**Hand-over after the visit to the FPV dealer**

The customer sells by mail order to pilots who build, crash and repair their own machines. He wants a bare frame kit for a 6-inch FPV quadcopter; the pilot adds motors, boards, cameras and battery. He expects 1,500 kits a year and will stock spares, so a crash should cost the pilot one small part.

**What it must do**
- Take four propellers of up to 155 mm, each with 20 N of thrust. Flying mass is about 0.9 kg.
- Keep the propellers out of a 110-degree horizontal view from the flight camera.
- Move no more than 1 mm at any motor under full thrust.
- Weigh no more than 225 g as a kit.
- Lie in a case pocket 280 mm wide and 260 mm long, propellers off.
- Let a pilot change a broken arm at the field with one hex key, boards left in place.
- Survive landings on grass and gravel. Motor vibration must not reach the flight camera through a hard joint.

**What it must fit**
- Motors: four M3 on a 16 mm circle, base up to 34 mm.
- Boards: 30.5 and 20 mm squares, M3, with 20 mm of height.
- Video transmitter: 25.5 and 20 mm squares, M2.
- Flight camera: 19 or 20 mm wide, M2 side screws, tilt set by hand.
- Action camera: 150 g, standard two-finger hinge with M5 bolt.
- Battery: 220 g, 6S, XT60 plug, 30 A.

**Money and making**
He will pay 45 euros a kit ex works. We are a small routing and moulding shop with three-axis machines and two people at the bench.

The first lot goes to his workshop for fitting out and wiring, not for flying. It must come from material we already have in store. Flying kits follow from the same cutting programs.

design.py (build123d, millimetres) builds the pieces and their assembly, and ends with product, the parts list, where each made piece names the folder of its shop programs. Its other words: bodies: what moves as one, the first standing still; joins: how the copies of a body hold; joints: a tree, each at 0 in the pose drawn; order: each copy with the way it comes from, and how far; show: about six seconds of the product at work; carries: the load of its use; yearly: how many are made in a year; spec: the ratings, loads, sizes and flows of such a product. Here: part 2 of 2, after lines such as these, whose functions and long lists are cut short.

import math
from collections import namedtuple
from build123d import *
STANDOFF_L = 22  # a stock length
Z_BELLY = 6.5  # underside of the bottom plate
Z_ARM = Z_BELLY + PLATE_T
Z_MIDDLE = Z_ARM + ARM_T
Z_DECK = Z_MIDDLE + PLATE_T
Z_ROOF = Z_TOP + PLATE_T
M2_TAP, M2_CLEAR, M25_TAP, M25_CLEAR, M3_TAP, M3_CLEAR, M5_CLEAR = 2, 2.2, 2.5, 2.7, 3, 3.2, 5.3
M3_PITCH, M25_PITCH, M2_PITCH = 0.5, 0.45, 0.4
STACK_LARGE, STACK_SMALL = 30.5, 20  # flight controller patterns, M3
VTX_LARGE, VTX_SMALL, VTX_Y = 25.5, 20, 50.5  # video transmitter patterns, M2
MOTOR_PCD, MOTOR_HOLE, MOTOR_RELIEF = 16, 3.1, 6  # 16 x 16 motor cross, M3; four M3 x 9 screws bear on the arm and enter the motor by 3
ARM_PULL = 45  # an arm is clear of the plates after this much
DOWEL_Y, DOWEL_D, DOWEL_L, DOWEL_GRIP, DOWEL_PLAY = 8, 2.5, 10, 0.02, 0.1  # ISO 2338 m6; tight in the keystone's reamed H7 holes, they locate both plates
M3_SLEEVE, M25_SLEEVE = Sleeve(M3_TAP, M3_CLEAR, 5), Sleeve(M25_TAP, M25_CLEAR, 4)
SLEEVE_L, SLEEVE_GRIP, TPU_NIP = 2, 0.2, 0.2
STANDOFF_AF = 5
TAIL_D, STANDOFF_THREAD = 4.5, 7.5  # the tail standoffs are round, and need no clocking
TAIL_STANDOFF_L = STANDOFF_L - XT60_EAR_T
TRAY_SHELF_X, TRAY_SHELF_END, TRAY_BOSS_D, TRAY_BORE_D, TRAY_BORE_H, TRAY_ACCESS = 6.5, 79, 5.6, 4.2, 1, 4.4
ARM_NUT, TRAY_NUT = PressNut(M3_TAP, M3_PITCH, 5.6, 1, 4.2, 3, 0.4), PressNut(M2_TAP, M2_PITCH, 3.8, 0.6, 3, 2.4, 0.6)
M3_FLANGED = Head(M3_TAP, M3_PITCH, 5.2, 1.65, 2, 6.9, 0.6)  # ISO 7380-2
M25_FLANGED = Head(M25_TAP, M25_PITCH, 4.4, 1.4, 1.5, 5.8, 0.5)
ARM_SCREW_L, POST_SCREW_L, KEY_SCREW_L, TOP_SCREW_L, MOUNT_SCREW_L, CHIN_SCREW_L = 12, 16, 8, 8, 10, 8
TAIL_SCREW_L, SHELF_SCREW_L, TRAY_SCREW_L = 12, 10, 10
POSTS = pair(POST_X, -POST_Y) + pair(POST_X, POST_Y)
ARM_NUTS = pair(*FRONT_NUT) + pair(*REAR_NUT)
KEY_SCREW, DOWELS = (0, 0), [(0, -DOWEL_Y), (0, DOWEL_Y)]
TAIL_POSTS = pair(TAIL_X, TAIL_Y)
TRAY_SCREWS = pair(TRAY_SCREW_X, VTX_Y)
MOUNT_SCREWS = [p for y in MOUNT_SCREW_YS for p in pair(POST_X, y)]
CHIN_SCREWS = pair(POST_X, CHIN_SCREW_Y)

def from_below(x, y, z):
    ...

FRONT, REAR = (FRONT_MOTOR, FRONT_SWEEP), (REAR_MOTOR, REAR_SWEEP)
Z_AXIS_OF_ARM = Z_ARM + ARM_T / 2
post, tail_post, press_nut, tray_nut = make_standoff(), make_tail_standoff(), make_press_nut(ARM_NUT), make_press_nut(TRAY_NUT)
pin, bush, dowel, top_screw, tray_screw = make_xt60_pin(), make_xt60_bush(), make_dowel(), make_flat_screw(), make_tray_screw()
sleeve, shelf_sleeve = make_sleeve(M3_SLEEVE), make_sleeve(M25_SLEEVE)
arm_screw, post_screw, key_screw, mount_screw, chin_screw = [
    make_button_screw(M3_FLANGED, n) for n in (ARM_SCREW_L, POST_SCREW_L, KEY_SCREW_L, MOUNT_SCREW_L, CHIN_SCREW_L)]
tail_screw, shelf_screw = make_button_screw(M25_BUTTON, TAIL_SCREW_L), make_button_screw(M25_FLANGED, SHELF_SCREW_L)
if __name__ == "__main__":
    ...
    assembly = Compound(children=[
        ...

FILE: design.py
        *[Pos(*p, Z_DECK - TRAY_NUT.sink) * tray_nut for p in TRAY_SCREWS],  # Tray nut
        *[Pos(*p, Z_BELLY) * dowel for p in DOWELS],  # Dowel
        from_below(*KEY_SCREW, Z_BELLY) * key_screw,  # Keystone screw-1
        *[from_below(*p, Z_BELLY) * arm_screw for p in ARM_NUTS],  # Arm screw
        *[from_below(*p, Z_BELLY) * post_screw for p in POSTS],  # Standoff screw
        *[Pos(*p, Z_ROOF) * top_screw for p in POSTS],  # Top screw
        *[Pos(*p, Z_ROOF) * sleeve for p in MOUNT_SCREWS],  # Sleeve
        *[Pos(*p, Z_ROOF + SLEEVE_L) * mount_screw for p in MOUNT_SCREWS],  # Mount screw
        *[from_below(*p, Z_BELLY) * sleeve for p in CHIN_SCREWS],  # Sleeve
        *[from_below(*p, Z_BELLY - SLEEVE_L) * chin_screw for p in CHIN_SCREWS],  # Chin screw
        *[Pos(*p, Z_ROOF) * tail_screw for p in TAIL_POSTS],  # Tail screw
        *[from_below(*p, Z_MIDDLE) * shelf_sleeve for p in TAIL_POSTS],  # Shelf sleeve
        *[from_below(*p, Z_MIDDLE - SLEEVE_L) * shelf_screw for p in TAIL_POSTS],  # Shelf screw
        *[from_below(*p, Z_BELLY + TRAY_BORE_H) * tray_screw for p in TRAY_SCREWS],  # Tray screw
    ])


def copies(name, count, first=1):
    return [f"{name}-{k}" for k in range(first, first + count)]


def made(name, material, finish):
    return {name: {"folder": name.lower().replace(" ", "_"), "material": material, "finish": finish}}


def press_nut_entry(size, grams):
    thread = {"male": False, "d": size.thread, "pitch": size.pitch, "from": [0, 0, size.flange_t], "to": [0, 0, size.flange_t - size.length]}
    return {"bought": f"knurled press nut M{size.thread}, flange {size.flange}, for laminates", "material": "stainless steel", "finish": "stainless steel",
            "grams": grams, "threads": [thread]}


def standoff_entry(form, d, pitch, length, grams):
    threads = [{"male": False, "d": d, "pitch": pitch, "from": [0, 0, a], "to": [0, 0, b]} for a, b in ((0, STANDOFF_THREAD), (length, length - STANDOFF_THREAD))]
    return {"bought": f"aluminium standoff M{d} x {length}, female-female, {form}", "material": "aluminium", "finish": ANODISED, "grams": grams, "threads": threads}


def sleeve_entry(size, grams):
    return {"bought": f"aluminium round spacer M{size.screw} x {SLEEVE_L}, plain, outside {size.d}", "material": "aluminium", "finish": ANODISED, "grams": grams}


def flanged_screw_entry(head, length, grams):
    thread = {"male": True, "d": head.thread, "pitch": head.pitch, "from": [0, 0, 0], "to": [0, 0, -length]}
    return {"bought": f"flanged button head socket screw M{head.thread}x{length}, flange {head.flange}, grade 12.9", "material": "steel", "finish": "zinc steel",
            "grams": grams, "threads": [thread]}


# Frames that fly are cut from FLIGHT_SHEET, by the same programs. The shop stocks no carbon; its nearest sheet is a seventh as stiff, and serves for fit only
FLIGHT_SHEET = "T700 carbon/epoxy, 3K twill faces on 0/90 plies, 55 GPa or more along X"
CARBON = "phenolic laminate"
CARBON_LOOK, TPU_LOOK, ANODISED = "#38383a plastic", "#303032 plastic", "black anodised"
XT60 = "XT60E-M panel connector with brass ear bushes, 2 poles, 30 A"
MOTOR_THRUST = 20  # N, from a 2806.5 motor of 1300 KV on 6S, with the 16 x 16 base that the pads take
BELOW, ABOVE = [0, 0, -1], [0, 0, 1]
NUTS = copies("Press nut", 8) + copies("Tray nut", 2)
KEY_FITTINGS = ["Press nut-9", *copies("Dowel", 2)]
XT60_FITTINGS = copies("XT60 pin", 2) + copies("XT60 bush", 2)
SLEEVED = {  # the piece, its sleeves, and the side that they are pushed in from
    "camera mount": ("Action camera mount-1", copies("Sleeve", 4), BELOW),
    "chin": ("Chin bumper-1", copies("Sleeve", 2, 5), ABOVE),
    "tray": ("Receiver tray-1", copies("Shelf sleeve", 2), ABOVE),
}
ARMS = {  # arm, guard, cover, motor, sweep, side
    "front right": ("Front arm-1", "Tip guard A-1", "Front wire cover-1", *FRONT, 1),
    "front left": ("Front arm-2", "Tip guard B-1", "Front wire cover-2", *FRONT, -1),
    "rear right": ("Rear arm-1", "Tip guard B-2", "Rear wire cover-1", *REAR, 1),
    "rear left": ("Rear arm-2", "Tip guard A-2", "Rear wire cover-2", *REAR, -1),
}


def outward(motor, sweep, side):
    return [side * math.cos(math.radians(sweep)), math.sin(math.radians(sweep)), 0]


def screw_out(name, at, length):
    """A clamp screw is backed out until its tip has left the arm."""
    # Once out of its thread it is only pulled
    turns = math.ceil((Z_BELLY + length - Z_ARM) / M3_PITCH) + 1
    return {"name": name, "type": "screw", "on": "frame", "moves": name, "at": [*at, Z_BELLY], "axis": BELOW, "pitch": M3_PITCH,
            "range": [0, 360 * turns], "comes_out": True, "lifted": True}


# The bare kit has no drive; its joints are those of changing an arm. With its two screws out nothing clamps it, and the plates' lobes spring enough to let it slide.
BODIES, JOINTS = {"frame": ["Bottom plate-1"]}, []
for k, (name, (*parts, motor, sweep, side)) in enumerate(ARMS.items()):
    screws = [screw_out(f"{name} outer screw", ARM_NUTS[k], ARM_SCREW_L), screw_out(f"{name} inner screw", POSTS[k], POST_SCREW_L)]
    BODIES |= {f"{name} arm": parts, screws[0]["name"]: [f"Arm screw-{k + 1}"], screws[1]["name"]: [f"Standoff screw-{k + 1}"]}
    JOINTS += [*screws, {"name": f"{name} arm", "type": "slide", "on": "frame", "moves": f"{name} arm", "at": [*ARM_NUTS[k], Z_AXIS_OF_ARM],
                         "axis": outward(motor, sweep, side), "range": [0, ARM_PULL], "comes_out": True,
                         "after": {j["name"]: j["range"][1] for j in screws}}]


def released(names, kind, how_far):
    return {j["name"]: how_far * j["range"][1] for j in JOINTS if j["type"] == kind and j["name"].startswith(names)}


SHOW = [{"move": released(diagonal, kind, how_far), "seconds": 0.8}
        for diagonal in (("front right", "rear left"), ("front left", "rear right"))
        for kind, how_far in (("screw", 1), ("slide", 1), ("slide", 0), ("screw", 0))]


def put(what, way, travel=30):
    return {"put": what, "from": way, "travel": travel}


product = {
    "name": "6-inch deadcat FPV quadcopter frame",
    "yearly": 1500,
    "pieces": {
        **made("Bottom plate", CARBON, CARBON_LOOK),
        **made("Middle plate", CARBON, CARBON_LOOK),
        **made("Top plate", CARBON, CARBON_LOOK),
        **made("Keystone", CARBON, CARBON_LOOK),
        **made("Front arm", CARBON, CARBON_LOOK),
        **made("Rear arm", CARBON, CARBON_LOOK),
        **made("Side plate", CARBON, CARBON_LOOK),
        **made("Right cage plate", "aluminium 7075-T6", ANODISED),
        **made("Left cage plate", "aluminium 7075-T6", ANODISED),
        **made("Right camera insert", "silicone", "#d8c020 plastic"),
        **made("Left camera insert", "silicone", "#d8c020 plastic"),
        **made("Tip guard A", "TPU", TPU_LOOK),
        **made("Tip guard B", "TPU", TPU_LOOK),
        **made("Action camera mount", "TPU", TPU_LOOK),
        **made("Chin bumper", "TPU", TPU_LOOK),
        **made("Antenna mount", "TPU", TPU_LOOK),
        **made("Receiver tray", "TPU", TPU_LOOK),
        **made("Cable bridge", "TPU", TPU_LOOK),
        **made("Front wire cover", "PC", "clear"),
        **made("Rear wire cover", "PC", "clear"),
        **made("Battery pad", "rubber", "#989498 plastic"),
        "XT60 housing": {"bought": XT60, "material": "PA6", "finish": "black plastic", "grams": 1.3},
        "XT60 pin": {"bought": XT60, "material": "brass", "finish": "gold", "grams": 0.9},
        "XT60 bush": {"bought": XT60, "material": "brass", "finish": "brass", "grams": 0.2},
        "Standoff": standoff_entry(f"hexagon {STANDOFF_AF} across flats", M3_TAP, M3_PITCH, STANDOFF_L, 1),
        "Tail standoff": standoff_entry(f"round, outside {TAIL_D}", M25_TAP, M25_PITCH, TAIL_STANDOFF_L, 0.6),
        "Press nut": press_nut_entry(ARM_NUT, 0.25),
        "Tray nut": press_nut_entry(TRAY_NUT, 0.1),
        "Sleeve": sleeve_entry(M3_SLEEVE, 0.06),
        "Shelf sleeve": sleeve_entry(M25_SLEEVE, 0.04),
        "Dowel": {"bought": f"ISO2338 {DOWEL_D}x{DOWEL_L}", "finish": "stainless steel"},
        # Every screw is grade 12.9 and locked by a threadlocker patch, which the standards' names leave out
        "Arm screw": flanged_screw_entry(M3_FLANGED, ARM_SCREW_L, 0.8),
        "Standoff screw": flanged_screw_entry(M3_FLANGED, POST_SCREW_L, 1),
        "Keystone screw": flanged_screw_entry(M3_FLANGED, KEY_SCREW_L, 0.6),
        "Top screw": {"bought": f"countersunk socket screw DIN7991 M3x{TOP_SCREW_L}, grade 12.9", "material": "steel", "finish": "zinc steel", "grams": 0.5,
                      "threads": [{"male": True, "d": 3, "pitch": 0.5, "from": [0, 0, -1.7], "to": [0, 0, -TOP_SCREW_L]}]},
        "Mount screw": flanged_screw_entry(M3_FLANGED, MOUNT_SCREW_L, 0.7),
        "Chin screw": flanged_screw_entry(M3_FLANGED, CHIN_SCREW_L, 0.6),
        "Shelf screw": flanged_screw_entry(M25_FLANGED, SHELF_SCREW_L, 0.5),
        "Tail screw": {"bought": f"ISO7380 M2.5x{TAIL_SCREW_L}", "finish": "zinc steel"},
        "Tray screw": {"bought": f"ISO4762 M2x{TRAY_SCREW_L}", "finish": "zinc steel"},
    },
    "bodies": BODIES,
    "joints": JOINTS,
    "joins": [
        *[[nut, "Middle plate-1", "press"] for nut in NUTS],
        *[[fitting, "Keystone-1", "press"] for fitting in KEY_FITTINGS],
        *[[sleeve_copy, piece, "press"] for piece, sleeves, _ in SLEEVED.values() for sleeve_copy in sleeves],
        *[[guard, arm_copy, "snap"] for arm_copy, guard, *_ in ARMS.values()],
        *[[cover, arm_copy, "glue"] for arm_copy, _, cover, *_ in ARMS.values()],  # double-sided tape under the floor, which peels off
        ["Right camera insert-1", "Right cage plate-1", "snap"],
        ["Left camera insert-1", "Left cage plate-1", "snap"],
        ["Battery pad-1", "Top plate-1", "glue"],  # its own adhesive backing
        *[[fitting, "XT60 housing-1", "press"] for fitting in XT60_FITTINGS],  # moulded in by the plug's maker
        *[[f"Cable bridge-{k // 2 + 1}", post, "press"] for k, post in enumerate(copies("Standoff", 4))],
        *[["Antenna mount-1", post, "press"] for post in copies("Tail standoff", 2)],
    ],
    "order": [
        {"group": "deck", "steps": [{"put": ["Middle plate-1"]}, put(NUTS, ABOVE, 10)]},
        *[{"group": name, "steps": [{"put": [arm_copy]}, put([guard], outward(*place)), put([cover], ABOVE, 10)]}
          for name, (arm_copy, guard, cover, *place) in ARMS.items()],
        {"group": "right cage", "steps": [{"put": ["Right cage plate-1"]}, put(["Right camera insert-1"], [-1, 0, 0], 10)]},
        {"group": "left cage", "steps": [{"put": ["Left cage plate-1"]}, put(["Left camera insert-1"], [1, 0, 0], 10)]},
        {"group": "key", "steps": [{"put": ["Keystone-1"]}, put(KEY_FITTINGS, ABOVE, 15)]},
        *[{"group": name, "steps": [{"put": [piece]}, put(sleeves, way, 10)]} for name, (piece, sleeves, way) in SLEEVED.items()],
        {"put": ["Bottom plate-1"]},  # on a nest as high as the feet, open under the screws: each arm then lies on the plate and stands on its own foot
        put(["@key"], ABOVE),
        put(["Keystone screw-1"], BELOW),
        *[put([f"@{name}"], ABOVE) for name in ARMS],
        put(["@deck"], ABOVE),
        put(copies("Arm screw", 4), BELOW),
        put(copies("Standoff", 4), ABOVE),
        put(copies("Standoff screw", 4), BELOW),
        put(["@tray"], BELOW),
        put(copies("Tray screw", 2), BELOW),
        put(copies("Tail standoff", 2), ABOVE),
        put(copies("Shelf screw", 2), BELOW),
        put(copies("Side plate", 2), ABOVE, 40),
        put(["@right cage"], ABOVE, 40),
        put(["@left cage"], ABOVE, 40),
        put(["@chin"], BELOW),
        put(copies("Chin screw", 2), BELOW),
        put(copies("Cable bridge", 2), ABOVE),
        put(["Antenna mount-1"], ABOVE),
        put(["XT60 housing-1", *XT60_FITTINGS], ABOVE),
        put(["Top plate-1"], ABOVE),
        put(copies("Top screw", 4) + copies("Tail screw", 2), ABOVE),
        put(["@camera mount"], ABOVE),
        put(copies("Mount screw", 4), ABOVE),
        put(["Battery pad-1"], ABOVE),
    ],
    "show": SHOW,
    "carries": [{"on": ["Battery pad-1"], "newtons": 20},  # a 6S 1300 mAh pack and an action camera, both at full thrust
                {"on": ["Action camera mount-1"], "newtons": 15}],
    "spec": {
        "grams": 200,
        "mates": [["Middle plate-1", f"holes {STACK_LARGE}"], ["Middle plate-1", f"holes {STACK_SMALL}"], ["Middle plate-1", f"holes {VTX_LARGE}"],
                  *[[arm_copy, f"PCD {MOTOR_PCD}"] for arm_copy, *_ in ARMS.values()]],
        "loads": [{"on": arm_copy, "newtons": MOTOR_THRUST, "way": ABOVE, "at": [side * motor[0], motor[1], Z_MIDDLE]}
                  for arm_copy, _, _, motor, _, side in ARMS.values()],
    },
}
